**Kick-off: coating robot for the rental fleet**

A rental firm wants a six-axis robot arm with an electrostatic powder gun, for small coating shops that hire by the month. We plan 300 a year. The units are trucked, knocked, hosed down and set up by people who have never seen one, so nothing that can be torn off may hang outside the arm, apart from the gun's own lines.

**Work**
- Reach 900 mm from the base's turning axis to the wrist centre.
- Payload 7 kg, with its centre of mass up to 50 mm ahead of the tool flange and 50 mm off its centre.
- Strokes at 2 m/s at full reach, sideways and up and down, repeating within ±0.5 mm.
- Swing at least 150° each way from straight ahead.
- The arm holds its pose when power fails.

**Place**
- Arm sealed to IP67; gun dust-tight.
- At most 60 kg with the gun.
- Without its gun, the arm must pass a 300 mm wide slot in the booth wall.

**Must fit**
- Floor plates with four M12 bolts on a 180 mm square.
- Tool flange to ISO 9409-1-50-4-M6.
- The firm's control cabinet: 220 V single phase, 2.4 kW.
- Its powder units: 16/11 mm powder hose, 6/4 mm tube with rinsing air at 1 bar, and a 12 V gun supply. The gun charges powder at 100 kV and 100 µA.

**Upkeep**
- Colours change several times a day, so the powder path must come out for cleaning while the gun stays on the arm.
- After a repair, the depot must be able to set every axis again without a measuring machine.

**Cost**
Arm and gun together should cost no more than €8,000 to build, without the cabinet. Processes and suppliers are open.

# The design

**What the shoulder and elbow must hold**

The worst pose is the arm stretched level with 7 kg at the limit of its offset. I estimate 10 kg for the upper arm, 7 for the elbow, 5.5 for the forearm and 2.5 for the wrist, each with its drives. J2 then holds (10×0.2 + 7×0.48 + 5.5×0.73 + 2.5×0.89 + 7×1.01) × 9.81 = 183 Nm. J3 holds (7×0.04 + 5.5×0.29 + 2.5×0.45 + 7×0.57) × 9.81 = 69 Nm. With the wrist bent square, J4 and J5 each see about 11 Nm, and J6 sees 7×9.81×0.05 = 3.4 Nm.

Link lengths follow from the reach: J2 stands 30 mm ahead of J1, the upper arm is 440 mm, and the wrist centre lies 428 mm along and 40 mm above J3. Stretched out, that makes 900 mm.

**A shoulder that passes the slot**

The simple shoulder hangs the J2 motor outside one cheek. The cheek's face is 80 mm from the middle, the reducer's flange adds 16 mm and the motor 119 mm, so that side reaches 215 mm. With 118 mm on the other side the arm is 333 mm wide and doesn't pass.

So the turret is a fork, and the J2 motor lies inside the upper arm's hub, between the cheeks. The width is 236 mm. A reducer carries the hub on the right and a ball bearing on a hollow steel stub on the left. The elbow and wrist joints also hang between a reducer and an idle bearing.

**Gearing without play**

Planetary gears cost less, but 3 arcminutes of play at J2 and J3 gives 0.00087 × (954 + 514) = 1.3 mm at the flange, against a band of 1.0 mm. All six joints therefore get strain-wave reducers, bought with crossed-roller output bearings.

A 2 m/s vertical stroke at 0.87 m from J2 needs 22 rpm. At 120:1, with the motor riding on the arm, that is 121 × 22 or about 2,660 motor rpm; at 160:1 it would be above 3,500, past the 3,000 rpm rating of a motor that works near its full torque. J2 takes 120:1 and is rated at 150°/s.

| Axis | Motor | Reducer | Needed at rest | Rated / peak |
|---|---|---|---|---|
| J1 | 750 W | 80:1 | none | 170 / 400 Nm |
| J2 | 750 W | 120:1 | 183 Nm | 200 / 450 Nm |
| J3 | 400 W | 80:1 | 69 Nm | 75 / 170 Nm |
| J4 | 200 W | 50:1 | 11 Nm | 24 / 55 Nm |
| J5 | 150 W | 50:1 | 11 Nm | 16 / 23 Nm |
| J6 | 100 W | 80:1 | 3.4 Nm | 7 / 16 Nm |

J2's rating comes from 2.4 Nm × 120 × 0.7. J3's counts on an efficiency of 0.74; at 0.7 it would be 71 Nm, only 2 Nm above an estimated need, so the supplier must confirm it. The motor ratings add up to 2,350 W, which leaves only 50 W of the cabinet's 2.4 kW for brakes and losses. Each motor has a spring-applied brake.

Twelve M6 screws on an 86 mm circle carry J2's peak: 450 / (0.043 × 12) = 870 N each, which needs 5.8 kN of clamping at a friction of 0.15. An M6 of class 12.9 gives more than twice that, but the cast seat under its head sets the limit: it sees about 130 MPa at 5.8 kN, against a yield strength of some 165 MPa. That leaves little for the scatter of tightening, so the torque, or wider seats with hard washers, must be worked out. A diamond pin only clocks the reducer, so it can't fight the pilot. At the floor the push of the moving arm adds to this, but even 1,000 Nm across the 255 mm diagonal of the bolt square pulls only 3.9 kN on one M12.

**Cables through the joints**

An outside cable pack is cheaper, but it is the first thing a truck strap tears off. Ten lines and an earth wire rise through J1 instead. A motor on that axis would block them, so it stands 85 mm behind and drives through a belt. J4 is belted for the same reason. At J3 and J5 the belts let the motors lie back along the arm.

Fixed acetal tubes keep the cables off the spinning hollow shafts. In J1 the lines fill 30% of the 29 mm bore (sum of diameters squared, 252 / 841); in J4, 31% of 18 mm. Clamps and ties hold the lines on both sides of each joint. J6's cores cross J5 in a loose bow. Earth runs from stud to stud as far as the forearm.

The cabinet's plugs stand 123 mm out behind the base, where a knock would break them off. A guard of 3.4 mm steel reaches 7 mm past them, over the top and down both sides, and sits under the six M4 screws of the connector panel. A pull of 1 kN down at its end puts 1,000 × 0.13 / (2 × 0.119) = 546 N on each upper screw, whose thread in the casting holds over 3 kN. Windows in its sides let fingers reach the plugs; the round one goes in first.

**Castings at 300 a year**

Milled from solid, the turret would start as a block of 248 × 236 × 287 mm, or 45 kg of aluminium. Die casting needs fourteen expensive tools, and the enclosed rooms for motors and cables need sand cores anyway. The cost aim settles it: six links and eight covers are sand cast in A356, heat treated and milled only at their seats. Most outside faces carry 1.3° of draft, with walls of 4 to 7 mm in most places.

Iron would cast as well, but each kilogram of aluminium replaced adds 1.7 kg. Changing 4.3 kg would use up the 7.3 kg we have in hand.

Stubs, tool flange and stop block are C45 steel, turned or milled. Motor plates and pulleys are 6061. The base's bottom plate, its plug guard and the gun bracket are laser-cut steel.

**Keeping powder and water out**

Every joint has a lip seal, and the three idle bearings have one more each. O-rings seal the reducers of J1 to J5 and two of the stubs. Covers sit on 1 mm nitrile squeezed to 0.8 mm. Three faces in the forearm and wrist are too narrow for O-rings and take flange sealant.

**100 kV only where it is used**

Charging in the cabinet would mean a 100 kV cable flexing along the whole arm. A bought potted cascade in the gun needs only the 12 V supply. Its limiting resistor lies in the same potting, and a conductive plastic ring passes the current to the electrode. Polyamide screws hold the gun to its saddle, and the steel bolts above end about 7 mm short of the gun's roof.

The gun body is moulded ABS, because its room is 200 mm deep inside a wall of about 3 mm. Powder runs straight through a PTFE tube with an 11 mm bore. Past the electrode's holder 102 mm² stay open, against the hose's 95 mm². The hose nipple's 9.5 mm bore is narrower, at 71 mm², and so is the nozzle's 4 mm slot.

**Building and servicing it**

Assembly runs from the base upwards: J1 with the turret, the upper arm, the elbow, then the forearm with its finished wrist. The harness, covers and gun follow. Four belts are tensioned by motor plates that slide 1.5 mm each way.

The belts of J3 and J5 lie under side covers. J1's is reached through the bottom plate, so the robot must come off the floor. The belts of J1 and J4 pass over the harness, which must be unplugged first. That is the price of hidden cables.

**Check against the brief**

- Reach: met, 900 mm.
- Payload: met at rest on J4, J5 and J6 by the table above, but not yet shown on J2 and J3. These use about 92% of their rating on estimated masses, so the links must be weighed and the motors' rating in closed rooms confirmed; failing that, the links must get lighter or the motors stronger. J1, J4 and J6 stand on their reducers' bearings alone, whose tilting loads are to be checked with the supplier.
- Stroke speed: met by gearing, 2.36 m/s sideways (2.62 rad/s × 0.90 m) and 2.28 m/s vertically. Acceleration under load is to be tested, once J2's mean torque over a stroke cycle is worked out: holding alone can take 183 of its 200 Nm.
- Repeatability: to be tested.
- Swing: met, 170° each way, of which J1's longer dampers may take up to 20°.
- Holding pose: brakes on all axes; to be tested under load.
- IP67 arm, dust-tight gun: to be tested.
- Mass: met by an estimate of 52.7 kg, of which 51.5 kg are taken from a similar arm and 1.2 kg are the plug guard; to be weighed with the new stops.
- Slot: met, 236 mm.
- Floor bolts, tool flange, hoses and gun supply: met, with four 13 mm holes on a 180 mm square, four M6 on a 50 mm circle, barbs for 11 and 4 mm bores, and a 12 V cascade.
- Cabinet: missed if all axes run at their ratings, as 2,350 W and 60 W for the brakes exceed 2.4 kW even before losses. The controller must cap the total, and the draw is to be tested.
- Charging at 100 kV and 100 µA: missed. Each is within the cascade's rating, but at 100 µA its 100 MΩ resistor takes 10 kV and leaves 90 kV. The cascade must give 110 kV at that current but no more than 100 kV at none, or an idle gun would spark harder; the voltage left at the electrode and the insulation are to be tested.
- Nothing loose outside: met, apart from the gun's lines. The elbow's top is closed: a user socket or an air fitting there would stand proud and could be knocked off, and the brief asks for neither. Behind the base the guard's 130 mm cover the plugs' 123 mm; how hard a blow it stands is to be tested.
- Cleaning: missed by a little. The tube draws out behind the hose nipple, and the nozzle comes off with its sleeve, but the last 16 mm of the way lie in the glued barrel and must be wiped from the front. The tube must run on to the barrel's front end; its seal there and the step to the wider holder are to be worked out.
- Setting the axes: missed for now. Each joint has paired 3 mm gauge holes, but the gauge that fits them, with its pins at each joint's own distance, is still to be designed.
- Setup by newcomers: open. Lifting points for 52.7 kg aren't in the model yet, and a trial is needed.
- Cost: not costed, so €8,000 isn't shown; drives, castings and cascade must be quoted first. Sand castings, stock belts and reducers with built-in bearings serve it.

Weak spots: J1's stop ends a slow overrun only. At full speed the arm carries ½ × 15 kg m² × 2.62² = 51 J, or 10 kN over a 5 mm bumper, so the controller and brakes must act first. The other axes have software limits only. A failed drive could swing the arm at someone, and no stop helps a person within its reach, so it must work behind a fence whose gate cuts the drives. J1 also needs longer dampers, for which 20° of swing are to spare each way, and J2 and J3 need hard stops, all sized for full speed and load with the motor still pushing; room for them beside the turret's lug and in the two forks has yet to be found. With J6 at zero, the powder hose meets the forearm at about 35° of J5; wider swings must turn the gun sideways. Use in a combustible-dust zone needs its own assessment, which IP67 doesn't replace. Every powder booth is such a zone, so arm and gun must be certified for it, with plugs to suit and the arm's dust-tight housing as the protection, since its rooms are cut for short motors. How hot the housing gets outside must be measured; all that will cost more. The model below still lacks the longer dampers, the hard stops, the powder tube's new front end, the stronger cascade, the setting gauge, the lifting points and what the dust certificate will ask for, and no robot may ship before the fence, the stops and the dust certificate are in place.

design.py (build123d, millimetres) builds the pieces and their assembly, and ends with product, the parts list, where each made piece names the folder of its shop programs. Its other words: bodies: what moves as one, the first standing still; joins: how the copies of a body hold; joints: a tree, each at 0 in the pose drawn; couples: gears, screws, belts and cables; cables: drawn only; order: each copy with the way it comes from, and how far; show: about six seconds of the product at work; stands: false if it is held, hung or bolted down; mounted: what a wall, door or bench holds; yearly: how many are made in a year; spec: the ratings, loads, sizes and flows of such a product; drives: what moves each axis; tools: tool points with their payload. Part 1 of 5:

FILE: design.py
"""Six-axis powder coating robot, 900 mm reach, 7 kg payload, with its spray gun."""

import math
from collections import namedtuple
from functools import cache

from build123d import *


# ---------------------------------------------------------------- axes
# Each link has X forward, Y to the robot's left and Z up, about the joint that carries it.
SHOULDER_X, SHOULDER_Z = 30, 380
UPPER_ARM, ELBOW_RISE, FOREARM, WRIST = 440, 40, 428, 86
POSE = {"J1": 150, "J2": 25, "J3": -15.5, "J4": -98, "J5": -4, "J6": 86}
TRAVEL = {"J1": (-170, 170), "J2": (-75, 110), "J3": (-120, 50), "J4": (-180, 180), "J5": (-120, 120), "J6": (-360, 360)}
X, Y, Z = Vector(1, 0, 0), Vector(0, 1, 0), Vector(0, 0, 1)
RIGHT, LEFT = -1, 1

# ---------------------------------------------------------------- common sizes
DRAFT = 1.3
LEAN = math.tan(math.radians(DRAFT))
LEAD_IN = 0.5
EDGE_BREAK = 0.3  # on the links' cut edges that a hand meets; it is cut but not drawn
PILOT_PLAY, SHAFT_PLAY, STUB_PLAY, GLUE_PLAY, BEARING_FLOAT = 0.04, 0.02, 0.16, 0.1, 0.5
CORD, GLAND_W, GLAND_DEPTH = 1.5, 2, 1.2  # O-rings are squeezed 20%
GASKET, GASKET_FITTED = 1, 0.8
COVER_WALL, COVER_GAP = 4.5, 1
PITCH = {3: 0.5, 4: 0.7, 5: 0.8, 6: 1, 12: 1, 20: 1}  # M12 and M20 are fine threads
CLEARANCE = {3: 3.4, 4: 4.5, 5: 5.5, 6: 6.6}
CAP_HEAD = {3: (5.5, 2.5), 4: (7, 3), 5: (8.5, 4), 6: (10, 5)}  # ISO 4762: head and key
SUNK_HEAD = 2.24  # ISO 10642, in diameters
WASHER = {3: (3.2, 7, 0.5), 4: (4.3, 9, 0.8), 5: (5.3, 10, 1), 6: (6.4, 12, 1.6)}  # ISO 7089
SEALING_WASHER = (3.05, 6, 1)  # bonded, steel and nitrile
NOTCH = {3: 6.4, 4: 8}
DRILL_POINT = 140
PRESS, LIP_PRESS = 0.06, 0.15
ZERO_D, ZERO_DEPTH = 3, 2

# ---------------------------------------------------------------- drives
# Servo motors of a short series for robot joints: lengths are measured back from the flange face, shoulder and reach forward. The 40 frame has a tapped flange.
Motor = namedtuple("Motor", "watts frame corner flange pilot pcd screw shaft shoulder reach key stator brake cap cap_d socket grams")
MOTOR_750 = Motor(750, 80, 106, 8, 70, 90, 6, 19, 4, 32, 6, 70, 95, 119, 56, 107, 2900)
MOTOR_400 = Motor(400, 60, 80, 7, 50, 70, 5, 14, 4, 30, 5, 68, 94, 116, 48, 105, 1600)
MOTOR_200 = Motor(200, 60, 80, 7, 50, 70, 5, 14, 4, 30, 5, 48, 74, 96, 48, 85, 1150)
MOTOR_150 = Motor(150, 40, 52, 5, 30, 46, 3, 8, 7, 11.5, 3, 56, 76, 96, 38, 88.5, 650)
MOTOR_100 = Motor(100, 40, 52, 5, 30, 46, 3, 8, 4, 17, 0, 47, 68, 88, 38, 41, 550)
MOTOR_PILOT, SHAFT_FLAT, SHAFT_SHOULDER, SOCKET_DEPTH = 2.5, 0.6, 1.5, 6
POWER_PLUG, WRIST_PLUG, ENCODER_PLUG = 12, 10, 8  # each motor has two sizes, so that they can't be crossed
# The wrist's motors have slim push-pull plugs: they pass the J4 guard tube beside the other leads, and latch without being turned.
PLUG_SLEEVE, LATCH, LATCH_Z, J6_SOCKET_PITCH = 0.5, 0.35, -4.5, 16

# Strain-wave reducers: from the output face come the output ring, the barrel and the flange. Sizes 14 and 17 are of the slim series that fits the wrist.
Reducer = namedtuple("Reducer", "size out_d out_len barrel_d barrel_len flange_d flange_t pcd screw count out_pcd out_screw out_angles out_t cup_d roller grams")
EIGHT, TWELVE = tuple(22.5 + 45 * k for k in range(8)), tuple(range(15, 360, 30))
SIZE_32 = Reducer(32, 100, 6, 118, 28, 142, 16, 130, 5, 12, 86, 6, TWELVE, 20, 82, 3.5, 3200)
SIZE_25 = Reducer(25, 78, 5, 92, 19, 110, 8, 101, 4, 12, 66, 5, EIGHT, 14, 63, 2.5, 1300)
SIZE_20 = Reducer(20, 64, 5, 76, 21, 90, 8, 83, 3, 8, 54, 4, EIGHT, 13, 51, 2.5, 850)
SIZE_17 = Reducer(17, 60, 7.5, 68, 9.5, 80, 5, 74, 3, 8, 52, 4, (73, 107, 253, 287), 12, 44, 1.5, 480)
SIZE_14 = Reducer(14, 36, 4, 43, 8, 55, 10, 49, 3, 4, 24, 3, tuple(range(0, 360, 60)), 9, 35, 1.5, 260)
# Dowels on the screw circles clock each reducer to both of its links; the screws' grip carries the torque. They stand so far out of the piece in which they are pressed.
# They are diamond pins, with lands so wide: the pilot centres the reducer, and the pin only clocks it.
Dowel = namedtuple("Dowel", "d length out angles land shank")
OUTPUT_DOWELS = {"J1": Dowel(6, 12, 3.5, (30,), 1.8, 4), "J2": Dowel(6, 12, 3.5, (30,), 1.8, 4), "J3": Dowel(5, 10, 3.5, (0,), 1.2, 4),
                 "J4": Dowel(5, 10, 3.5, (0,), 1.2, 4), "J5": Dowel(4, 8, 2.5, (90,), 1, 3), "J6": Dowel(4, 6, 3, (30,), 1, 3)}
FLANGE_DOWELS = {"J1": Dowel(5, 12, 3.5, (15,), 1.2, 5), "J2": Dowel(5, 12, 6, (15,), 1.2, 5), "J3": Dowel(4, 8, 4, (15,), 1, 4),
                 "J4": Dowel(3, 12, 7, (22.5,), 0.8, 3), "J5": Dowel(3, 8, 4, (22.5,), 0.8, 3), "J6": Dowel(3, 12, 8, (15,), 0.8, 3)}
# The outputs' pins are pressed in the links, in P7 holes that an anvil can back, so that no press force passes the crossed rollers. The others are pressed in the reducers' flanges.
PINNED_LINKS = {"J1": "Base", "J2": "Upper arm", "J3": "Elbow housing", "J4": "Elbow housing", "J5": "Wrist body", "J6": "Tool flange"}
PIN_END_PLAY = 0.2  # an output's pin is pressed down to its head, and the floor of the reducer's hole shuts it in
BACK_MOUNTED = ("J1", "J4", "J6")  # these lie on their links with the back of the flange

# shaft, bore: the wave generator's; stub: how far it stands out past the flange (+) or the output (-).
# rated, peak: the lesser of what the motor gives through its gearing and what the reducer bears, on average and repeatedly.
Drive = namedtuple("Drive", "motor reducer ratio shaft bore stub rated peak speed")
DRIVES = {
    "J1": Drive(MOTOR_750, SIZE_32, 80, 46, 34, -37, 170, 400, 150),
    "J2": Drive(MOTOR_750, SIZE_32, 120, 34, 0, 0, 200, 450, 150),
    "J3": Drive(MOTOR_400, SIZE_25, 80, 14, 0, 20, 75, 170, 250),
    "J4": Drive(MOTOR_200, SIZE_20, 50, 28, 22, -43, 24, 55, 450),
    "J5": Drive(MOTOR_150, SIZE_17, 50, 8, 0, 7, 16, 23, 650),
    "J6": Drive(MOTOR_100, SIZE_14, 80, 13, 0, 0, 7, 16, 450),
}

# Timing pulleys for GT3 belts; by pitch: groove width and depth, tip radius, pitch line over the tips, the belt's back.
Tooth = namedtuple("Tooth", "width depth tip pitch_line back")
TEETH = {5: Tooth(3.2, 2, 0.5, 0.57, 1.9), 3: Tooth(2, 1.2, 0.3, 0.38, 1.3)}
# All are keyed. A set screw in the hub, beside the belt's track, holds each on its shaft; J5's have no room for a hub, and lie between shoulder and end screw.
Pulley = namedtuple("Pulley", "pitch teeth length bore key hub")
PULLEYS = {
    "J1 motor pulley": Pulley(5, 32, 20, 19, 6, 32),
    "J1 input pulley": Pulley(5, 40, 20, 46, 4, 58),
    "J3 pulley": Pulley(5, 22, 12, 14, 5, 26),
    "J4 motor pulley": Pulley(3, 40, 12, 14, 5, 26),
    "J4 input pulley": Pulley(3, 40, 12, 28, 3, 40),
    "J5 pulley": Pulley(3, 24, 9, 8, 3, 0),
}
PULLEY_FLANGE, PULLEY_RIM, PULLEY_HUB, PULLEY_RECESS = 1.5, 2.2, 7, (13, 2)
SET_SCREW, SET_SCREW_Z, END_WASHER = (4, 6), -3, (3.2, 12, 1)
Belt = namedtuple("Belt", "driver driven length width start")  # start: the motor pulley's distance from the motor's face
BELTS = {
    "J1": Belt("J1 motor pulley", "J1 input pulley", 350, 15, 11),
    "J3": Belt("J3 pulley", "J3 pulley", 425, 9, 19),
    "J4": Belt("J4 motor pulley", "J4 input pulley", 204, 9, 18),
    "J5": Belt("J5 pulley", "J5 pulley", 420, 6, 5),
}
TENSION = 1.5  # each way, in the motor plates' slots
Ring = namedtuple("Ring", "bore outside width grams")
BEARINGS = {"J2": Ring(110, 140, 16, 500), "J3": Ring(70, 90, 10, 130), "J5": Ring(60, 75, 7, 60)}
SEALS = {"J1": Ring(118, 132, 8, 30), "J2": Ring(118, 132, 8, 30), "J3": Ring(92, 104, 8, 20), "J4": Ring(76, 88, 7, 15), "J5": Ring(60, 68, 4, 5), "J6": Ring(50, 58, 4, 4)}
IDLE_SEALS = {"J2": Ring(110, 140, 8, 55), "J3": Ring(70, 90, 7, 22), "J5": SEALS["J5"]}  # outside the idle bearings, on the stubs
FACE_RINGS = {"J1": 112, "J4": 68}  # bores of the O-rings in the reducers' backs; J2, J3 and J5 carry theirs on the barrel
GLAND_BACK = 3  # from a flange to the middle of its pilot's groove
TUBE_FLANGE, TUBE_SPIGOT, TUBE_GAP = 2, 5, 1.3  # the gap lies between a guard tube's flange and the end of the hollow shaft
GUARD_TUBES = {"J1": (33, 29, 56, 102), "J4": (21, 18, 38, 79)}  # outside, bore, flange, length

# ---------------------------------------------------------------- base
BASE_R, BASE_TOP, BASE_WALL, DECK = 107, 178, 7, 10
FOOT, FOOT_T, FOOT_CORNER, APRON = 236, 16, 28, 140
FLOOR_BOLTS, FLOOR_BOLT_D, FLOOR_DOWELS = 180, 13, [(-65, 106), (65, -106)]
BOX_END, BOX_HALF, BOX_SHOULDER, BOX_TOP_HALF, BOX_TOP, BOX_END_WALL = 182, 58, 152, 46, 177, 12
J1_OUT_Z, J1_SEAT_Z, J1_BOSS_R, J1_BOSS_Z, J1_HOLE = 176, 164, 73, 189, 72
J1_MOTOR_Z, J1_PLATE_T = 128, 8
J1_PLATE_SCREWS = [(-42, 54), (-42, -54), (-137, 30), (-137, -30)]
BOTTOM_RECESS, BOTTOM_T, BOTTOM_R, BOTTOM_HALF, BOTTOM_END = 6.7, 3.42, 114, 63, 181.5
PANEL_W, PANEL_H, PANEL_T, PANEL_Z, WINDOW_W, WINDOW_H = 102, 126, 9.5, 83, 72, 104
PANEL_SCREWS = [(y, PANEL_Z + z) for y in (-44, 44) for z in (-56, 0, 56)]
CONNECTOR_Z, CONNECTOR_SCREWS, CONNECTOR_CUTOUT = 74, (32, 83), (35, 60)  # size 10B bulkhead housing
# The encoder socket leaves room for a socket spanner beside the power connector; the window has a bay behind it, whose twin lets the gasket lie either way round.
INLET_Z, BAY, BAY_H = 55, 8, 20
ENCODER_INLET = (37, INLET_Z)
# The plug guard stands on the panel's face; its tabs leave a gap for the encoder socket. The window's sizes are its distances from the panel and its heights.
GUARD_W, GUARD_LEN, GUARD_TOP, GUARD_BEND, GUARD_TAB, GUARD_GAP, GUARD_WINDOW = 120, 130, 162, 4, 36, (42, 68), (25, 95, 42, 112)
SHELF_X, SHELF_Y, SHELF_Z, SHELF_W, SHELF_T = 30, 74, 56, 16, 6  # for the harness clamps; thinner than the wall that feeds them
BOARD_W, BOARD_H, BOARD_T, BOARD_Z, BOARD_HOLES, SPACER = 68, 60, 1.6, 97, (60, 52), 25
CELL_Y, CELL_PEGS, CELL_PEG_D = 13, (23.24, 6), 2.64  # AA holder
STOP_FROM, STOP_TO, STOP_W, STOP_H, STOP_CORNER, STOP_FLOOR, STOP_BOSS, STOP_SCREWS = 120, 156, 16, 34, 3.5, 165, 145, (137, 149)
BUMPER_D, BUMPER_T, BUMPER_X, BUMPER_Z = 11, 5, 125.5, 26

# ---------------------------------------------------------------- sculpted bodies
# Rows: station, from and to across it, half width in Y, and the corner's two radii. Barrels: radius, half width, edge radii.
TURRET_ROWS = [(190, -113, 113, 113, 113, 113), (212, -101, 99, 108, 88, 96), (240, -85, 82, 106, 62, 72), (274, -68, 73, 105, 42, 48),
               (300, -58, 74, 110, 28, 37), (322, -54, 93, 116, 22, 35), (348, -54, 110, 117.5, 21, 36)]
TURRET_BARREL = (87, 118, 21, 36)
TURRET_FOOT_R, TURRET_FOOT_Z, TURRET_FOOT_T, SKIRT_R = 118, 180, 15, 106
LUG_R, LUG_W, LUG_Z = 130, 14, (184, 203)
SLOT_HALF, SLOT_FLOOR, SLOT_HUMP, HUMP_X = 62.5, 274, 285, (-58, -44, 26, 44)
TURRET_SEAM, TURRET_LEDGE, TURRET_WALL, TURRET_FLOOR = 80, 212, 7, 14
TURRET_WINDOW = (-6, 257, 62, 32)  # centre and size
TURRET_SCREWS = [(22, 460, 90), (109.5, 371, -7), (60, 288, 0), (57.5, 221, 0), (-57, 221, 180), (-45, 296, 180), (-49.5, 388, 175)]  # x, z, the notch's way

ARM_HUB = (86, 62.5, 4, 4)
ARM_ROWS = [(52, -72, 70, 62.5, 6, 6), (95, -63, 47, 62.5, 8, 8), (150, -61, 31, 62.5, 9, 12), (200, -60, 24, 67, 11, 17), (232, -58, 24, 80, 16, 23),
            (264, -57, 25, 96, 20, 22), (300, -57, 29, 104, 17, 20), (340, -58, 39, 106, 10, 17), (385, -61, 53, 106, 7, 16)]
ARM_TIP = (68.5, 106, 6, 16)
HUB_FACE, HUB_FACE_R, ARM_WALL, J2_WALL = 61, 106, 6, 13
ARM_GATE = -84.8  # the flat where the runner is milled off
FORK_HALF, CROTCH_Z, CROTCH_X, CROTCH_DROP = 60, 320, -15, 15
ARM_SEAM, ARM_SEAM_ANGLE, ARM_COVER_END = 90, 8, 183
CHEEK_FLOOR, J3_PLATE_FLOOR, J3_PLATE_T, J3_MOTOR_X, ARM_POCKET = 69.5, 59, 8, -15, (63, 229, 335)
J3_RELIEF_D, J3_RELIEF_HALF = 61.5, 22  # milled in the wall under the fork, for the motor at the slack end of its slots
ARM_SCREWS = [(-10, 500, 100, 4), (60.5, 447, 5, 8), (46, 390, -20, 17), (34, 350, -17, 17), (22.5, 300, 0, 8), (15.5, 196, 0, 4),
              (-60.5, 447, 175, 8), (-51, 370, 182, 17), (-51, 292, 180, 4), (-51.5, 196, 180, 4)]  # x, z, the notch's way, the boss's height
ARM_SCOOPS = {300: 19.1, 292: 19.1, 196: 12.8}  # the screws at these heights lie in scoops so wide

ELBOW_ROWS = [(-84, 6, 54, 24, 18, 17), (-79, -8, 66, 38, 26, 26), (-66, -24, 78, 49, 32, 32), (-35, -40, 89, 55, 38, 38), (10, -50, 96, 56.5, 41, 41),
              (60, -49, 100, 56.5, 42, 42), (100, -41.5, 100, 56, 45, 44), (130, -26, 97, 55, 51, 49), (159, -13, 93, 53, 53, 53)]
CHIN_ROWS = [(109, -18, -10, 45, 3, 10), (118, -18, -10, 49.5, 3, 10), (134, -17, -10, 39.5, 3, 10), (151, -14, -9, 18, 2, 6)]  # the ledge under the neck
ELBOW_R, ELBOW_HALF, ELBOW_WALL, ELBOW_FRONT, J3_WALL, J3_HOLE = 66, 58.5, 5.5, 155, 7.5, 50
ELBOW_TOP_SEAM, ELBOW_TOP_ENDS, ELBOW_REAR_SEAM = 80, (-44, 126), -66
ELBOW_TOP_SCREWS = [(-27, 31), (30, 40), (116, 36)]
ELBOW_REAR_SCREWS = [(32, 62, 40), (32, -8, -40)]  # y, z, the notch's way
J4_OUT_X, J4_WALL, J4_HOLE, J4_MOTOR_X, J4_PLATE_T = 141, 9, 44, 80, 7
# The J4 motor plate slides on the legs of a yoke, whose ears lie on two ledges.
J4_LEDGE_X, J4_LEDGE_Z, J4_LEDGE_Y, J4_EAR_Y, J4_EAR_T = 67, 60, 33, 41.5, 8
J4_YOKE_X, J4_YOKE_T, J4_LEG_Y, J4_LEG_W, J4_LEG_END, J4_SLOTS_Z = J4_MOTOR_X + J4_PLATE_T, 16, 26, 8, 29, (36, 51)
J4_YOKE_SCREWS = [(J4_YOKE_X + x, y) for x in (4, 12) for y in (-37.5, 37.5)]
COLLAR_D, COLLAR_LEN, COLLAR_FLOOR, COLLAR_SPIGOT = 105, 22, 3, 60

FOREARM_ROOT = -250
FOREARM_ROWS = [(-254, -52.5, 52.5, 52.5, 53, 53), (-225, -52, 52, 56, 47, 49), (-187, -50.5, 50.5, 62.6, 34, 36), (-130, -49, 49, 63, 22, 22), (-60, -48, 48, 63, 14, 15)]
FOREARM_TIP = (48, 62.5, 11, 13.5)
FOREARM_SEAM, FOREARM_COVER_END, FOREARM_FLOOR, FOREARM_WALL, FOREARM_COVER_WALL = 50, -215, 41, 6, 4
WINDOW_HALF, WINDOW_END, WINDOW_CORNER, WINDOW_RIM, WINDOW_BLEND, BOSS_R, BOSS_HALF = 36, -117, 33, 49, 4, 41, 27.5
BOSS_CHAMFER = 3  # it lets the wrist's cone pass the bosses by 3
FOREARM_POCKET, FOREARM_POCKET_END = [(-186, 29), (-125, 36)], {LEFT: (-207, 23), RIGHT: (-203, 24)}
FOREARM_SCREWS = {LEFT: [(-178, 34.5, 90), (-113, 41, 90), (5, 43.4, 85), (44, 0, 0)], RIGHT: [(-163, 36.5, 90), (-50, 41.8, 90), (37.3, 19.6, 28)]}
FOREARM_END_SCREWS = {LEFT: (-210.5, 15, 180), RIGHT: (-209, 16, 180)}
FOREARM_BOSS = 2.5
J5_PLATE_T = 5
J5_STUB_FLANGE, J5_STUB_BORE = 2, 43  # the bore leaves room for a finger on each side of J6's plugs
BRIDGE_W, BRIDGE_T = 7.5, 3.04  # it lies across the stub, between the screws' heads, and carries the wrist's clamp

WRIST_R, WRIST_HALF, WRIST_TAIL, WRIST_TUBE_R, NOSE_R, NOSE_SEAM, NOSE_FACE, NOSE_STEP = 40, 26, -45, 25, 32, 48, 50, 60
WRIST_BLEND = [(-41, -21.5, 21.5, 21.5, 22, 22), (-35, -27, 27, 24, 27, 24), (-27, -31.5, 31.5, 24, 31, 24), (-17, -35, 35, 24, 30, 24)]  # from the tail into the hub
J6_WALL, J6_HOUSING_END = 5, 72.5
RIM_NOTCHES, RIM_NOTCH_D, RIM_NOTCH_DEPTH, RIM_NOTCH_LEN = 8, 6.4, 1.2, 2.5
ZERO_PLATE, ZERO_PLATE_T = 10, 1.21
# Tool flange: ISO 9409-1-50-4-M6
FLANGE_D, FLANGE_T, FLANGE_PCD, FLANGE_RECESS, FLANGE_RECESS_DEPTH, FLANGE_DOWEL = 63, 13, 50, 31.5, 6, 6

# ---------------------------------------------------------------- bracket and gun
BRACKET_T, BRACKET_W, BRACKET_DROP, BRACKET_LEG, BRACKET_BOLTS = 6.35, 60, 60, 70, (31, 72)
BRACKET_BEND = 8
GUN_BACK, GUN_DROP = 19, 113  # the gun's own origin is on its axis, at the back of its body
GUN_ROWS = [(0, -21.5, 38, 21.5, 21, 13), (80, -21.2, 38, 21.3, 21, 13), (148, -21, 38, 21, 21, 14), (177, -20.7, 30, 20.7, 21, 18), (206, -20.5, 20.5, 20.5, 21, 21)]
GUN_WALL, GUN_LEN, GUN_KNEE, GUN_SLOPE, GUN_TOP, REAR_T = 3, 206, 12, 23, 38, 10
SADDLE_FROM, SADDLE_TO, SADDLE_W, SADDLE_BEVEL, SADDLE_SCREWS = 14, 122, 28, 8, (34, 70, 106)
BARREL_D, BARREL_SPIGOT, BARREL_END, CHANNEL_R, CHANNEL_D, AIR_CHANNEL_D = 33, 202, 254, 12.2, 5, 4.1
SLEEVE_D, SLEEVE_END, SLEEVE_THREAD, NOZZLE_D, NOZZLE_END, NOZZLE_BORE, NOZZLE_SLOT, NOZZLE_SLOT_DEPTH = 41, 314, (36, 1.5), 19, 335, 15, 4, 10
RING_D, RING_T, RING_RELIEF, HOLDER_T, HOLDER_D, HOLDER_SPIGOT, NOZZLE_FLANGE = 28, 3, (18, 1), 17, 31, (24, 3), 6
VANE_T, VANE_ANGLE, VANE_CORNER, RINSE_D, RINSE_R, RINSE_ANGLE, RINSE_GROOVE = 4, 60, 2.1, 1.6, 10, 45, 1
ELECTRODE_D, ELECTRODE_SEAT, ELECTRODE_TUBE, WIRE_BEND, CONTACT_FOOT, CONTACT_PRESS = 0.8, (0.85, 4.5), (2.5, 60), 1.2, 3, 0.2
KINK, KINK_ANGLE, KINK_ROOM = 0.75, 20, 2.2
TUBE_D, TUBE_BORE, TUBE_SOCKET, TUBE_FROM, TUBE_TO, TUBE_PLAY, NIPPLE_THREAD = 15.875, 11, 16, -22, 238, 0.2, 20
CASCADE_Z, CASCADE_NECK, AIR_PORT = 19.5, 14, (-12.5, 9)
CASCADE_ROWS = [(24, 8.5, 35.2, 10, 6, 6), (80, 8.5, 34.7, 10, 6, 6), (146, 8.5, 33.9, 10, 6, 6), (175, 8.5, 26.6, 9, 6, 7), (197.5, 8.5, 19.2, 7, 5, 6)]
NUT_BLOCK_T, NUT_BLOCK_TOP, REAR_SCREWS = 10, 6.5, [(-15, 2), (15, 2)]
POWDER_HOSE = (16, 11)


# ================================================================ worked-out sizes and places
def length(reducer):
    return reducer.out_len + reducer.barrel_len + reducer.flange_t


def standoff(reducer):
    """From the output face to the flange's seat."""
    return reducer.out_len + reducer.barrel_len


def tapped(motor):
    return motor.frame == 40


def idle_depth(joint):
    """Of the bore that takes an idle bearing and, outside it, its seal."""
    return BEARINGS[joint].width + IDLE_SEALS[joint].width


def tip_radius(pulley):
    return pulley.teeth * pulley.pitch / (2 * math.pi) - TEETH[pulley.pitch].pitch_line


def centres(joint):
    """The distance between two pulleys that a stock belt gives."""
    belt = BELTS[joint]
    a, b = (PULLEYS[name].teeth * PULLEYS[name].pitch for name in belt[:2])
    span = belt.length - (a + b) / 2
    return (span + math.sqrt(span ** 2 - 2 * ((a - b) / math.pi) ** 2)) / 4


def facing(point, out, across=None):
    """A place whose Z points along out."""
    out = Vector(out)
    across = Vector(across) if across else Y if abs(out.X) > 0.9 else X
    return Plane(Vector(point), x_dir=across - out * across.dot(out), z_dir=out).location


def circle(place, pcd, angles, z=0):
    return [(place * Rot(0, 0, a) * Pos(pcd / 2, 0, z)).position for a in angles]


def flange_angles(reducer, every=1):
    return [k * 360 / reducer.count for k in range(0, reducer.count, every)]


CORNERS = (45, 135, 225, 315)
TURRET = Rot(0, 0, -90)
BASE = TURRET * Rot(0, 0, -POSE["J1"])
ARM = TURRET * Pos(SHOULDER_X, 0, SHOULDER_Z) * Rot(0, POSE["J2"], 0)
ELBOW = ARM * Pos(0, 0, UPPER_ARM) * Rot(0, POSE["J3"], 0)
FORE = ELBOW * Pos(FOREARM, 0, ELBOW_RISE) * Rot(POSE["J4"], 0, 0)
HAND = FORE * Rot(0, POSE["J5"], 0)
TOOL = HAND * Pos(WRIST, 0, 0) * Rot(POSE["J6"], 0, 0)
GUN = TOOL * Pos(-GUN_BACK, 0, -GUN_DROP)

J1_FLANGE_Z = J1_OUT_Z + length(SIZE_32)
J2_OUT_Y, J3_OUT_Y, J5_OUT_Y = TURRET_SEAM - standoff(SIZE_32), CHEEK_FLOOR - standoff(SIZE_25), FOREARM_FLOOR - standoff(SIZE_17)
J5_STUB_LEN = BOSS_HALF + idle_depth("J5") + 2 * BEARING_FLOAT - J5_OUT_Y
BRIDGE_AT = facing((0, -J5_OUT_Y - J5_STUB_LEN - J5_STUB_FLANGE, 0), -Y, Z)
J6_OUT_X = NOSE_FACE + J6_WALL + length(SIZE_14)
J3_MOTOR_Z = UPPER_ARM - math.sqrt(centres("J3") ** 2 - J3_MOTOR_X ** 2)
J4_MOTOR_Z = ELBOW_RISE - centres("J4")
# Each reducer's output face, in the link that carries its flange and in the link that carries its output.
CASE_AT = {"J1": facing((0, 0, J1_OUT_Z), Z), "J2": facing((SHOULDER_X, -J2_OUT_Y, SHOULDER_Z), -Y), "J3": facing((0, -J3_OUT_Y, UPPER_ARM), -Y),
           "J4": facing((J4_OUT_X - FOREARM, 0, 0), X), "J5": facing((0, J5_OUT_Y, 0), Y), "J6": facing((J6_OUT_X, 0, 0), -X)}
OUTPUT_AT = {"J1": facing((0, 0, J1_OUT_Z), Z), "J2": facing((0, -J2_OUT_Y, 0), -Y), "J3": facing((0, -J3_OUT_Y, 0), -Y),
             "J4": facing((J4_OUT_X, 0, ELBOW_RISE), X), "J5": facing((0, J5_OUT_Y, 0), Y), "J6": facing((J6_OUT_X - WRIST, 0, 0), -X)}
# Each motor's face; its sockets look along the third vector.
MOTOR_AT = {"J1": facing((-centres("J1"), 0, J1_MOTOR_Z), Z, -X), "J2": facing((0, J2_WALL - J2_OUT_Y, 0), -Y, -Z - X),
            "J3": facing((J3_MOTOR_X, -J3_PLATE_FLOOR, J3_MOTOR_Z), -Y, -Z), "J4": facing((J4_MOTOR_X, 0, J4_MOTOR_Z), X, Z),
            "J5": facing((-centres("J5"), FOREARM_FLOOR, 0), Y, X), "J6": facing((NOSE_FACE, 0, 0), X, -Y)}
# Motor plates, about the motor's face: thickness, screw, and the places of the tensioning slots.
PLATES = {"J1": (J1_PLATE_T, 6, [(-x - centres("J1"), -y) for x, y in J1_PLATE_SCREWS]),
          "J3": (J3_PLATE_T, 5, [(x, y) for x in (-42, 42) for y in (-17, 17)]),
          "J4": (J4_PLATE_T, 4, [(z - J4_MOTOR_Z, side * J4_LEG_Y) for z in J4_SLOTS_Z for side in (RIGHT, LEFT)]),
          "J5": (J5_PLATE_T, 3, [(27, 18), (27, -18), (-26.5, 0)])}
# Harness clamps: link; place, with the cables along Y; the window's width and height
Clamp = namedtuple("Clamp", "link place width height lift")
CLAMPS = {"Power clamp": Clamp("base", facing((SHELF_X, SHELF_Y, SHELF_Z), -Z, Y), 25, 13, 2), "Encoder clamp": Clamp("base", facing((SHELF_X, -SHELF_Y, SHELF_Z), -Z, Y), 14, 9, 2),
          "Turret clamp": Clamp("turret", facing((2, TURRET_SEAM, 298), Y), 42, 13, 6), "Upper arm clamp": Clamp("upper arm", facing((-8, CHEEK_FLOOR, 358), Y), 32, 12, 2),
          "Forearm clamp": Clamp("forearm", facing((-112, -FOREARM_FLOOR, 19), -Y, Z), 12, 11.5, 1.5), "Wrist clamp": Clamp("wrist", BRIDGE_AT * Pos(0, 0, BRIDGE_T), 7.5, 4.5, 3)}
CLAMP_W, CLAMP_WALL = 8, 2
# Cable ties hold the harness on the motors that it runs along: joint; distances from the motor's face; the bundles' height
Tie = namedtuple("Tie", "joint distances height bundles")
TIES = {"Shoulder tie": Tie("J2", (74, 84), 6.5, ((58, 62), (176, 257), (304, 306))), "Elbow tie": Tie("J4", (36,), 5.6, ((-35, 26),))}
TIE_W, TIE_T = 4.8, 1.2
# Earth studs
EARTH_STUDS = {"base": facing((0, 70, BASE_TOP - DECK + 1.5), -Z, -X), "turret": facing((-38, TURRET_SEAM, 340), Y, (0.4, 0, -0.9)),
               "upper arm": facing((-43, CHEEK_FLOOR, 392), Y, (0.6, 0, -0.8)), "elbow": facing((J4_LEDGE_X + 6, 37, J4_LEDGE_Z), Z, (-1, -0.3, 0)),
               "forearm": facing((-112, -FOREARM_FLOOR, -27), -Y, -X)}
TERMINAL_T, TERMINAL_END = 0.8, (11.5, 0, 2.2)
# Zero holes: at a joint's zero the two beside it lie in one plane with its axis, and take the pins of the setting gauge. Each is a point and the way that it opens.
J3_ZERO, ZERO_PLATE_AT = Rot(0, -20, 0), facing((ZERO_PLATE_T + LEAD_IN - FLANGE_D / 2, 0, -FLANGE_T / 2), -X)
ZERO_HOLES = {
    "base": [((0, BASE_R + 8 * LEAN, BASE_TOP - 8), Y)],
    "turret": [((0, TURRET_FOOT_R, TURRET_FOOT_Z + TURRET_FOOT_T / 2), Y), ((SHOULDER_X + TURRET_BARREL[0] - 68 * LEAN, 68, SHOULDER_Z), X)],
    "upper arm": [((ARM_HUB[0] - 54 * LEAN, 54, 0), X), ((Pos(0, -65, UPPER_ARM) * J3_ZERO * Pos(ARM_TIP[0] - 65 * LEAN, 0, 0)).position, J3_ZERO.x_axis.direction)],
    "elbow": [((J3_ZERO * Pos(75, -56.5, 0)).position, -Y), ((ELBOW_FRONT - 9, -54, ELBOW_RISE), -Y)],
    "forearm": [((FOREARM_TIP[0] - 43 * LEAN, -43, 0), X)],
    "collar": [((-COLLAR_D / 2, 0, -COLLAR_LEN / 2), -X)],
    "J6 housing": [((-NOSE_R, 0, 13), -X)],
    "tool flange": [(ZERO_PLATE_AT.position, -X)],
}


def clamp_screws(clamp, z=0):
    return [Pos(side * (clamp.width / 2 + CLAMP_WALL + 3.5), 0, z) for side in (RIGHT, LEFT)]


def plate_screws(joint, z=0):
    return [(MOTOR_AT[joint] * Pos(x, y, z)).position for x, y in PLATES[joint][2]]


# ================================================================ modelling helpers
def section(along, s, u0, u1, half, ru, ry, roof=0):
    """An outline with elliptic corners, whose faces lean in from Y = 0 by the draft; toward a barrel's end it folds back like a roof."""
    k = 0.5523
    ry = min(max(ry, 0.8), half - 0.6)
    lean = LEAN * (half - ry)
    ru = min(max(ru, 0.8), (u1 - u0) / 2 - lean - 0.5)
    at = lambda u, y: Vector(*(s - roof * LEAN * abs(y), y, u)[::1 if along == "X" else -1])
    edges = []
    for side in (1, -1):
        for u, way in ((u1, 1), (u0, -1)):
            a, y = u - way * lean, side * (half - ry)
            corner = [at(a, y), at(a - way * min(LEAN * k * ry, 0.3 * ru), y + side * k * ry), at(a - way * ru * (1 - k), side * half), at(a - way * ru, side * half)]
            edges += [Edge.make_line(at(u, 0), at(a, y)), Edge.make_bezier(*corner)]
        edges.append(Edge.make_line(at(u1 - lean - ru, side * half), at(u0 + lean + ru, side * half)))
    return Wire([edges[i] for i in (0, 1, 4, 3, 2, 7, 8, 9, 6, 5)])


def even(rows, step):
    """Rows at even steps, on curves that pass through the given ones and never overshoot them."""
    steps = [math.hypot(b[0] - a[0], max(abs(v - u) for u, v in zip(a[1:4], b[1:4]))) for a, b in zip(rows, rows[1:])]
    rates = [[(v - u) / h for u, v in zip(a, b)] for a, b, h in zip(rows, rows[1:], steps)]
    slopes = [rates[0], *([2 * p * q / (p + q) if p * q > 0 else 0 for p, q in zip(a, b)] for a, b in zip(rates, rates[1:])), rates[-1]]
    out, count = [], max(round(sum(steps) / step), 10)
    for i in range(count):
        s, k = i * sum(steps) / (count - 1), 0
        while k < len(steps) - 1 and s > steps[k]:
            s, k = s - steps[k], k + 1
        t, h = s / steps[k], steps[k]
        out.append([(1 + 2 * t) * (1 - t) ** 2 * a + t * (1 - t) ** 2 * h * p + t * t * (3 - 2 * t) * b + t * t * (t - 1) * h * q
                    for a, b, p, q in zip(rows[k], rows[k + 1], slopes[k], slopes[k + 1])])
    return out


def barrel(s, u, sizes, first, last, wall=0):
    """Rows of a barrel about Y with a rounded edge, between two angles from its centre."""
    r, half, eu, ey = (max(v - wall, 2) for v in sizes)
    rows = []
    for a in (-84, -70, -56, -42, -28, -14, 0, 14, 28, 42, 56, 70, 84):
        if first <= a <= last:
            h, across = r * math.sin(math.radians(a)), r * math.cos(math.radians(a))
            ry = ey * max(math.sqrt(1 - (max(abs(h) - r + eu, 0) / eu) ** 2), 0.35)
            rows.append((s + h, u - across, u + across, half - ey + ry, min(eu, 0.45 * across), ry, h / r))
    return rows


def inset(rows, wall):
    """The rows of the room inside a wall."""
    out = []
    for k, row in enumerate(rows):
        a, b = rows[max(k - 1, 0)], rows[min(k + 1, len(rows) - 1)]
        u0, u1, half = (wall * math.hypot(1, (b[i] - a[i]) / (b[0] - a[0])) for i in (1, 2, 3))
        out.append((row[0], row[1] + u0, row[2] - u1, row[3] - half, max(row[4] - wall, 3), max(row[5] - wall, 3)))
    return out


def lofted(rows, along, step=16):
    rows = even([(*row, 0)[:7] for row in rows], step)
    wires = [section(along, *row) for row in rows]
    if rows[0][6] == 0 and abs(rows[-1][6]) < 0.1:
        return Solid.make_loft(wires)
    sides, ends = Shell.make_loft(wires), []
    for wire in (wires[0], wires[-1]):
        ridge = Edge.make_line(*(Vector(v) for v in wire.vertices() if abs(v.Y) < 0.001))
        ends += [Face(Wire([ridge, *(edge for edge in wire.edges() if edge.center().Y * side > 0)])) for side in (RIGHT, LEFT)]
    return Solid(Shell([*sides.faces(), *ends])).fix()


def eased(profile, size=LEAD_IN):
    """A profile of (radius, z), counter-clockwise, with its square outer corners chamfered."""
    out = []
    for before, here, after in zip(profile[-1:] + profile[:-1], profile, profile[1:] + profile[:1]):
        p, a, b = Vector(here), Vector(before) - Vector(here), Vector(after) - Vector(here)
        square = abs(a.normalized().dot(b.normalized())) < 0.1 and b.cross(a).Z > 0
        if square and here[0] > 0 and min(a.length, b.length) > 2.4 * size:
            out += [tuple(p + v.normalized() * size)[:2] for v in (a, b)]
        else:
            out.append(here)
    return out


def half_section(profile):
    return Face(Wire.make_polygon([(r, 0, z) for r, z in profile]))


def gland(bore_d, z):
    """The groove for an O-ring in a pilot that slides into a bore: its root, and where it starts and ends."""
    return bore_d - 2 * GLAND_DEPTH, z - GLAND_W / 2, z + GLAND_W / 2


def ring_profile(bore_d, outside, z0, z1):
    return [(bore_d / 2, z0), (outside / 2, z0), (outside / 2, z1), (bore_d / 2, z1)]


def groove(root, z0, z1):
    return turned(ring_profile(root, root + 4, z0, z1))


def turned(profile, place=Location()):
    return Solid.revolve(half_section(profile), 360, Axis.Z).moved(place)


def block(x0, x1, y0, y1, z0, z1):
    return Solid.make_box(abs(x1 - x0), abs(y1 - y0), abs(z1 - z0), Plane((min(x0, x1), min(y0, y1), min(z0, z1))))


def outline(points, radius=0, place=Location(), inner=0):
    """A flat face through corner points, with all its corners rounded, or the inner ones of a counter-clockwise row."""
    face = Face(Wire.make_polygon([(x, y, 0) for x, y in points]))
    hollow = [Vector(b) for a, b, c in zip(points[-1:] + points, points, points[1:] + points) if (Vector(b) - a).cross(Vector(c) - b).Z < 0]
    face = face.fillet_2d(radius or inner, [v for v in face.vertices() if radius or Vector(v) in hollow]) if radius or inner else face
    return (face if face.normal_at().Z > 0 else -face).moved(place)


def rectangle(x0, x1, y0, y1, radius=0, place=Location()):
    return outline([(x0, y0), (x1, y0), (x1, y1), (x0, y1)], radius, place)


def keyhole(points, radius, corner, place):
    """A face, symmetric about X, from a row of (x, half width) to a round end about the origin."""
    x, y = points[-1]
    touch = math.atan2(y, x) - math.acos(radius / math.hypot(x, y))
    upper = [*points, (radius * math.cos(touch), radius * math.sin(touch))]
    chain = [(x, -y) for x, y in reversed(upper)] + upper
    edges = [Edge.make_line(a, b) for a, b in zip(chain, chain[1:])] + [Edge.make_three_point_arc(chain[-1], (radius, 0), chain[0])]
    face = Face(Wire(edges))
    face = face.fillet_2d(corner, [v for v in face.vertices() if v.X < points[-1][0] + 0.1])
    return (face if face.normal_at().Z > 0 else -face).moved(place)


def join(*solids):
    add(list(solids), clean=False)


def remove(*solids):
    add(list(solids), mode=Mode.SUBTRACT, clean=False)


def keep(solid):
    add(solid, mode=Mode.INTERSECT, clean=False)


# A machined feature. Holes start at their points and go in against out; spot faces, notches and pockets stand on theirs.
# spare: pitches that a tap drill goes past its thread.
Cut = namedtuple("Cut", "kind name where out d depth spare", defaults=[3])


def seat(name, point, out, d, depth):
    return Cut("seat", name, [Vector(point)], Vector(out), d, depth)


def bore(name, point, out, d, depth):
    return Cut("bore", name, [Vector(point)], Vector(out), d, depth)


def holes(kind, name, points, out, d, depth):
    return Cut(kind, name, [Vector(p) for p in points], Vector(out), d, depth)


def blind_taps(name, points, out, d, engaged):
    """As shallow as a screw that enters so far allows, in a wall that must stay tight."""
    return holes("tap", name, points, out, d, round(engaged + 1.5 * PITCH[d] + 0.1, 1))._replace(spare=1.6)


def slots(name, points, travel, width, height):
    """Along X, from their floors upward."""
    a, r = travel / 2, width / 2
    face = Face(Wire([Edge.make_line((-a, -r), (a, -r)), Edge.make_three_point_arc((a, -r), (a + r, 0), (a, r)),
                      Edge.make_line((a, r), (-a, r)), Edge.make_three_point_arc((-a, r), (-a - r, 0), (-a, -r))]))
    return Cut("slot", name, [face.moved(Pos(p)) for p in points], Z, width, height)


def pocket(name, floor, out, height):
    return Cut("pocket", name, [floor], Vector(out), 0, height)


def clamp_taps(link):
    clamps = [clamp for clamp in CLAMPS.values() if clamp.link == link]
    return holes("tap", "harness clamps", [(clamp.place * screw).position for clamp in clamps for screw in clamp_screws(clamp)], clamps[0].place.z_axis.direction, 3, 5)


def zero_holes(piece):
    return [holes("drill", "zero hole", [point], out, ZERO_D, ZERO_DEPTH) for point, out in ZERO_HOLES[piece]]


def output_dowel_holes(joint, depth=None):
    """In the link that carries the output; a depth is given where they go through."""
    dowel, place = OUTPUT_DOWELS[joint], OUTPUT_AT[joint]
    points = circle(place, DRIVES[joint].reducer.out_pcd, dowel.angles)
    return holes("ream", f"{joint} output dowels", points, place.z_axis.direction, dowel.shank - SHAFT_PLAY, depth or dowel.length - dowel.out + 1.5)


def flange_dowel_hole(joint, between=0):
    """In the link that carries the flange; between: the thickness of a ring that the dowel passes first."""
    dowel, r, back = FLANGE_DOWELS[joint], DRIVES[joint].reducer, joint in BACK_MOUNTED
    points = circle(CASE_AT[joint], r.pcd, dowel.angles, length(r) + between if back else standoff(r))
    return holes("ream", f"{joint} flange dowel", points, CASE_AT[joint].z_axis.direction * (-1 if back else 1), dowel.d, dowel.out - between + 1.5)


def earth_tap(link):
    stud = EARTH_STUDS[link]
    return blind_taps("earth stud", [stud.position], stud.z_axis.direction, 4, 6 - TERMINAL_T)


def tap_drill(cut):
    """Diameter and depth of the hole that a thread is cut in."""
    return cut.d - PITCH[cut.d], cut.depth + cut.spare * PITCH[cut.d]


def cutters(cut):
    r, depth, point = cut.d / 2, cut.depth, 1 / math.tan(math.radians(DRILL_POINT / 2))
    if cut.kind in ("pocket", "notch", "slot"):
        return [Solid.extrude(floor, cut.out * depth) for floor in cut.where]
    if cut.kind == "tap":
        core, deep = tap_drill(cut)
        side = [(0, -deep - core / 2 * point), (core / 2, -deep), (core / 2, -depth), (r, -depth), (r, 1)]
    elif cut.kind == "seat":
        side = [(0, -depth), (r, -depth), (r, -LEAD_IN), (r + LEAD_IN + 0.2, 0.2)]
    elif cut.kind in ("drill", "ream"):
        side = [(0, -depth - r * point), (r, -depth), (r, 1)]
    elif cut.kind == "sink":
        side = [(0, -r), (r + 0.2, 0.2)]
    elif cut.kind == "back":
        side = [(0, -depth), (r, -depth), (r, 0)]
    elif cut.kind == "spot":
        side = [(0, 0), (r, 0), (r, depth)]
    else:
        side = [(0, -depth), (r, -depth), (r, 0.2)]
    return [turned([*side, (0, side[-1][1])], facing(p, cut.out)) for p in cut.where]


def machine(cuts):
    """Takes the features off the piece in hand: faces and pockets, then bores, then holes."""
    for kinds in (("pocket",), ("seat", "bore"), ("spot", "notch", "slot", "back", "sink"), ("drill", "ream", "tap")):
        if tools := [tool for cut in cuts if cut.kind in kinds for tool in cutters(cut)]:
            remove(*tools)


# A cover's screw: its place on the seam, the way its notch opens, the height of its boss, and the notch's width if it isn't the usual one.
Fixing = namedtuple("Fixing", "point way height scoop", defaults=[0])
Cover = namedtuple("Cover", "out screw fixings")
COVER_THREAD = {3: 5.7, 4: 7.2}


def cover_taps(cover):
    return blind_taps("cover screws", [f.point for f in cover.fixings], cover.out, cover.screw, COVER_THREAD[cover.screw])


def cover_heads(cover):
    return [f.point + cover.out * (GASKET_FITTED + f.height) for f in cover.fixings]


def notch_width(cover, fixing):
    return fixing.scoop or NOTCH[cover.screw]


def notch_floor(width, place):
    """Round at the place, and open along X."""
    r = width / 2
    edges = [Edge.make_three_point_arc((0, r), (-r, 0), (0, -r)), *Wire.make_polygon([(0, -r), (14, -r), (14, r), (0, r)], close=False).edges()]
    return Face(Wire(edges)).moved(place)


def cover_cuts(cover):
    floors = {}
    for fixing, head in zip(cover.fixings, cover_heads(cover)):
        width = notch_width(cover, fixing)
        floors.setdefault(width, []).append(notch_floor(width, facing(head, cover.out, fixing.way)))
    return [*(Cut("notch", "screw notches", faces, cover.out, width, 45) for width, faces in floors.items()),
            *(holes("drill", "screw holes", [head], cover.out, CLEARANCE[cover.screw], f.height + 1) for f, head in zip(cover.fixings, cover_heads(cover)))]


def cover_bosses(cover):
    """Drafted bosses inside a cover, one round each notch."""
    radii = [notch_width(cover, f) / 2 + 3.3 for f in cover.fixings]
    return [turned([(0, -4), (r, -4), (r + 1.6, 46), (0, 46)], facing(f.point, cover.out, f.way)) for f, r in zip(cover.fixings, radii)]


def cover_shell(skin, room, zone, hollow, cover):
    """What a zone takes of a link's skin, and the hollow in it: what a second zone takes of the room, less the bosses."""
    with BuildPart() as inside:
        join(room)
        keep(hollow)
        remove(*cover_bosses(cover))
    with BuildPart() as shell:
        join(skin)
        keep(zone)
    return shell.part, max(inside.solids(), key=lambda solid: solid.volume)


def hollowed(outside, hollow):
    join(outside)
    remove(hollow)


def gasket_under(part, cover):
    """A flat gasket to the outline of a cover's rim, on the plane of its seam."""
    place = gasket_place(cover)
    rim = max((f for f in part.faces() if f.geom_type == GeomType.PLANE and f.normal_at().dot(cover.out) < -0.9999), key=lambda f: len(f.inner_wires()))
    with BuildPart() as gasket:
        extrude(rim.moved(Pos(0, 0, -GASKET_FITTED) * place.inverse()), GASKET, dir=Z)
    return gasket.part


def gasket_place(cover):
    return facing(cover.fixings[0].point, cover.out)


def toward(angle, first, second):
    return first * math.cos(math.radians(angle)) + second * math.sin(math.radians(angle))


# ================================================================ base
def tapered(face, height, edge=0, taper=DRAFT):
    with BuildPart() as body:
        extrude(face, height, taper=taper)
        if edge:
            fillet(body.faces().sort_by(Axis.Z)[-1].edges(), edge)
    return body.part.solid()


def bottom_outline(grow=0):
    with BuildSketch() as plate:
        Circle(BOTTOM_R + grow)
        add(rectangle(-BOTTOM_END - grow, 0, -BOTTOM_HALF - grow, BOTTOM_HALF + grow, 10))
        fillet(plate.vertices().filter_by(lambda v: -110 < v.X < -60), 10)
    return plate.face()


BOTTOM_SCREWS = [*circle(Pos(0, 0, BOTTOM_RECESS), 2 * BOTTOM_R - 12, [22.5 * k for k in range(-6, 7)]),
                 *(Vector(x, side * y, BOTTOM_RECESS) for x, y in ((-110, BOTTOM_HALF - 5.5), (-142, BOTTOM_HALF - 5.5), (7 - BOTTOM_END, BOTTOM_HALF - 7), (5 - BOTTOM_END, 19)) for side in (RIGHT, LEFT))]
STOP_PLACES = [Vector(-x, 0, STOP_FLOOR) for x in STOP_SCREWS]


def stop_outline(grow=0):
    return rectangle(-STOP_TO - grow, grow - STOP_FROM, -STOP_W / 2 - grow, STOP_W / 2 + grow, STOP_CORNER + grow)

def window_outline(grow=0, place=Location()):
    half, low, high = WINDOW_W / 2 + grow, PANEL_Z - WINDOW_H / 2 - grow, PANEL_Z + WINDOW_H / 2 + grow
    side = [(half - BAY, low), (half + BAY, INLET_Z - BAY_H / 2), (half + BAY, INLET_Z + BAY_H / 2), (half, INLET_Z + BAY_H / 2 + BAY), (half, high)]
    return outline(side + [(-y, z) for y, z in side[::-1]], 7, place)


@cache
def base_outside(stock=0):
    """The drum, its foot, and the connector box with its shoulders."""
    flare = BASE_TOP * LEAN
    with BuildPart() as base:
        revolve(half_section([(0, 0), (BASE_R + flare, 0), (BASE_R, BASE_TOP), (J1_BOSS_R + 2, BASE_TOP), (J1_BOSS_R, J1_BOSS_Z + stock), (0, J1_BOSS_Z + stock)]), Axis.Z)
        add(tapered(rectangle(-FOOT / 2, FOOT / 2, -FOOT / 2, FOOT / 2, FOOT_CORNER), FOOT_T, 3, 3))
        add(tapered(rectangle(-BOX_END - 6, -100, -APRON / 2, APRON / 2, 8), FOOT_T, 3, 3))
        add(tapered(rectangle(-BOX_END - 5.5, -40, -BOX_HALF, BOX_HALF, 10), BOX_SHOULDER, 6))
        add(tapered(rectangle(0.5 - BOX_END, -40, -BOX_TOP_HALF, BOX_TOP_HALF, 12, Pos(0, 0, BOX_SHOULDER - 5)), BOX_TOP - BOX_SHOULDER + 5, 8, 5))
    return base.part


@cache
def base_room():
    inner, roof, cast_seat = BASE_R - BASE_WALL, BASE_TOP - DECK, J1_SEAT_Z - 1.5
    with BuildPart() as room:
        revolve(half_section([(0, -1), (inner + BASE_TOP * LEAN, -1), (inner, roof - 4), (inner - 4, roof), (58, roof), (53, cast_seat), (0, cast_seat)]), Axis.Z)
        add(tapered(rectangle(BOX_END_WALL - BOX_END - 2, -40, BASE_WALL - BOX_HALF, BOX_HALF - BASE_WALL, 10, Pos(0, 0, -1)), BOX_SHOULDER - 6, 4, 1))
        add(tapered(rectangle(BOX_END_WALL - BOX_END + 2, -62, 9 - BOX_TOP_HALF, BOX_TOP_HALF - 9, 8, Pos(0, 0, BOX_SHOULDER - 10)), 21, 4, 5))
        remove(*(turned([(0, -1.5), (7.5, -1.5), (9.5, 40), (0, 40)], Pos(p)) for p in plate_screws("J1", J1_PLATE_T)))
        remove(tapered(stop_outline(3).moved(Pos(0, 0, STOP_BOSS)), STOP_FLOOR - STOP_BOSS + 2, 0, -4))
        shelf = (SHELF_X - SHELF_W / 2, SHELF_X + SHELF_W / 2)
        remove(*(Solid.extrude(rectangle(*shelf, *sorted((side * (SHELF_Y - 24), side * BASE_R)), 4, Pos(0, 0, SHELF_Z)), Z * SHELF_T) for side in (RIGHT, LEFT)))
    return room.part


def base_cuts():
    r, seal, square = SIZE_32, SEALS["J1"], FLOOR_BOLTS / 2
    bolts = [Vector(x, y, FOOT_T - 2) for x in (-square, square) for y in (-square, square)]
    output = circle(Pos(0, 0, J1_SEAT_Z), r.out_pcd, r.out_angles)
    end = facing((-BOX_END, 0, 0), -X, -Y)
    return [
        pocket("foot", rectangle(-230, 160, -160, 160), -Z, 5),
        pocket("bottom plate recess", bottom_outline(0.5).moved(Pos(0, 0, BOTTOM_RECESS)), -Z, BOTTOM_RECESS + 1),
        blind_taps("bottom plate screws", BOTTOM_SCREWS, -Z, 4, 10 - BOTTOM_T - GASKET_FITTED),
        holes("drill", "floor bolts", [(p.X, p.Y, 0) for p in bolts], -Z, FLOOR_BOLT_D, FOOT_T + 1),
        holes("ream", "floor dowels", [(x, y, 0) for x, y in FLOOR_DOWELS], -Z, 8, FOOT_T + 1),
        holes("spot", "motor plate bosses", plate_screws("J1", J1_PLATE_T), -Z, 18, 3),
        holes("tap", "motor plate screws", plate_screws("J1", J1_PLATE_T), -Z, 6, 14),
        holes("spot", "output screw seats", output, -Z, 12, 3),
        holes("spot", "earth stud seat", [EARTH_STUDS["base"].position], -Z, 24, 4),
        earth_tap("base"),
        clamp_taps("base"),
        pocket("top of the boss", rectangle(-100, 100, -100, 100, 0, Pos(0, 0, J1_BOSS_Z)), Z, 5),
        seat("lip seal", (0, 0, J1_BOSS_Z), Z, seal.outside, seal.width),
        seat("reducer output", (0, 0, J1_BOSS_Z - seal.width), Z, r.out_d, J1_BOSS_Z - seal.width - J1_OUT_Z),
        bore("pulley way", (0, 0, J1_OUT_Z), Z, J1_HOLE, J1_OUT_Z - J1_SEAT_Z + 2.5),
        holes("drill", "output screws", circle(OUTPUT_AT["J1"], r.out_pcd, r.out_angles), Z, CLEARANCE[r.out_screw], J1_OUT_Z - J1_SEAT_Z + 1),
        output_dowel_holes("J1", J1_OUT_Z - J1_SEAT_Z + 3),
        pocket("stop block seat", stop_outline(0.05).moved(Pos(0, 0, STOP_FLOOR)), Z, BOX_TOP - STOP_FLOOR + 1),
        blind_taps("stop block screws", STOP_PLACES, Z, 6, 13),
        holes("spot", "floor bolt seats", bolts, Z, 24, 4),
        pocket("panel seat", rectangle(-110, 110, FOOT_T + 1.5, 210, 0, end), -X, 10),
        pocket("window", window_outline(0, end * Pos(0, 0, -BOX_END_WALL - 2)), -X, BOX_END_WALL + 3),
        blind_taps("panel screws", [(-BOX_END, y, z) for y, z in PANEL_SCREWS], -X, 4, 5.7),
    ]


def make_base():
    with BuildPart() as base:
        join(base_outside())
        remove(base_room())
        machine(base_cuts() + zero_holes("base"))
    return base.part


# ================================================================ turret
def turret_cover(side):
    return Cover(Y * side, 4, [Fixing(Vector(x, side * TURRET_SEAM, z), toward(a, X, Z), 8) for x, z, a in TURRET_SCREWS])


@cache
def turret_skin(wall=0):
    rows = inset(TURRET_ROWS, wall) if wall else TURRET_ROWS
    return lofted(rows + barrel(SHOULDER_Z, SHOULDER_X, TURRET_BARREL, 0, 84, wall), "Z")


def turret_zone(side, y, z, slope=2):
    """What lies outside a seam and above a ledge."""
    far = 140
    return Solid.extrude(Face(Wire.make_polygon([(-150, side * v, w) for v, w in ((y, z), (far, z + (far - y) * math.tan(math.radians(slope))), (far, 500), (y, 500))])), X * 300)


def turret_slot(drop=0, half=SLOT_HALF):
    """The gap between the cheeks, with a hump over the harness."""
    floor = [(-140, SLOT_FLOOR), *zip(HUMP_X, (SLOT_FLOOR, SLOT_HUMP, SLOT_HUMP, SLOT_FLOOR)), (140, SLOT_FLOOR)]
    return Solid.extrude(outline([*((x, z - drop) for x, z in floor), (140, 490), (-140, 490)], 14, facing((0, half, 0), -Y)), Y * (-2 * half))


@cache
def turret_outside(stock=0):
    top = TURRET_FOOT_Z + TURRET_FOOT_T
    under = TURRET_FOOT_Z - 2 * stock
    with BuildPart() as turret:
        join(turret_skin())
        join(turned([(0, under), (TURRET_FOOT_R, under), (TURRET_FOOT_R, top), (TURRET_FOOT_R - 1, top + 1), (90, top + 5), (0, top + 5)]))
        lug = [(104, LUG_Z[0] + 2), (LUG_R, LUG_Z[0]), (LUG_R, top + 2), (LUG_R - 8, LUG_Z[1]), (98, LUG_Z[1] + 2)]
        join(Solid.extrude(outline(lug, 2, facing((0, LUG_W / 2, 0), -Y)), Y * -LUG_W))
        remove(*(turret_zone(side, TURRET_SEAM + stock, TURRET_LEDGE + stock, 0 if stock == 0 else -2) for side in (RIGHT, LEFT)))
    return turret.part


@cache
def turret_room():
    """The skirt over the J1 reducer, and the harness room with a window to each cover."""
    floor, flange_r, (x, z, w, h) = J1_FLANGE_Z + TURRET_FLOOR, SIZE_32.flange_d / 2, TURRET_WINDOW
    with BuildPart() as relief:
        join(turret_skin(TURRET_WALL))
        keep(block(-150, 150, -150, 150, TURRET_FOOT_Z + 18, floor - 8))
        remove(*(turret_zone(side, TURRET_SEAM - 6.5, TURRET_LEDGE - 6.5) for side in (RIGHT, LEFT)))
        remove(turned([(0, J1_FLANGE_Z - 7), (flange_r + 6, J1_FLANGE_Z - 7), (flange_r + 7, floor), (0, floor)]))
    with BuildPart() as room:
        join(turret_skin(TURRET_WALL))
        keep(block(-150, 150, -SLOT_HALF - 4, SLOT_HALF + 4, floor, SLOT_HUMP))
        remove(turret_slot(TURRET_WALL, 100))
        join(*relief.solids())
        join(Solid.extrude(rectangle(x - w / 2, x + w / 2, z - h / 2, z + h / 2, 10, facing((0, 90, 0), -Y)), Y * -180))
        join(turned([(0, 170), (SKIRT_R + 1, 170), (SKIRT_R, 187), (SKIRT_R - 3, 190), (97, 191), (96, 200), (flange_r + 6, 203), (flange_r + 4, 209), (flange_r + 4, J1_FLANGE_Z - 7),
                     (flange_r - 2, J1_FLANGE_Z - 7), (flange_r - 2, J1_FLANGE_Z - 2), (14, J1_FLANGE_Z - 2), (14, floor - 6), (24, floor + 1), (0, floor + 1)]))
    return room.part
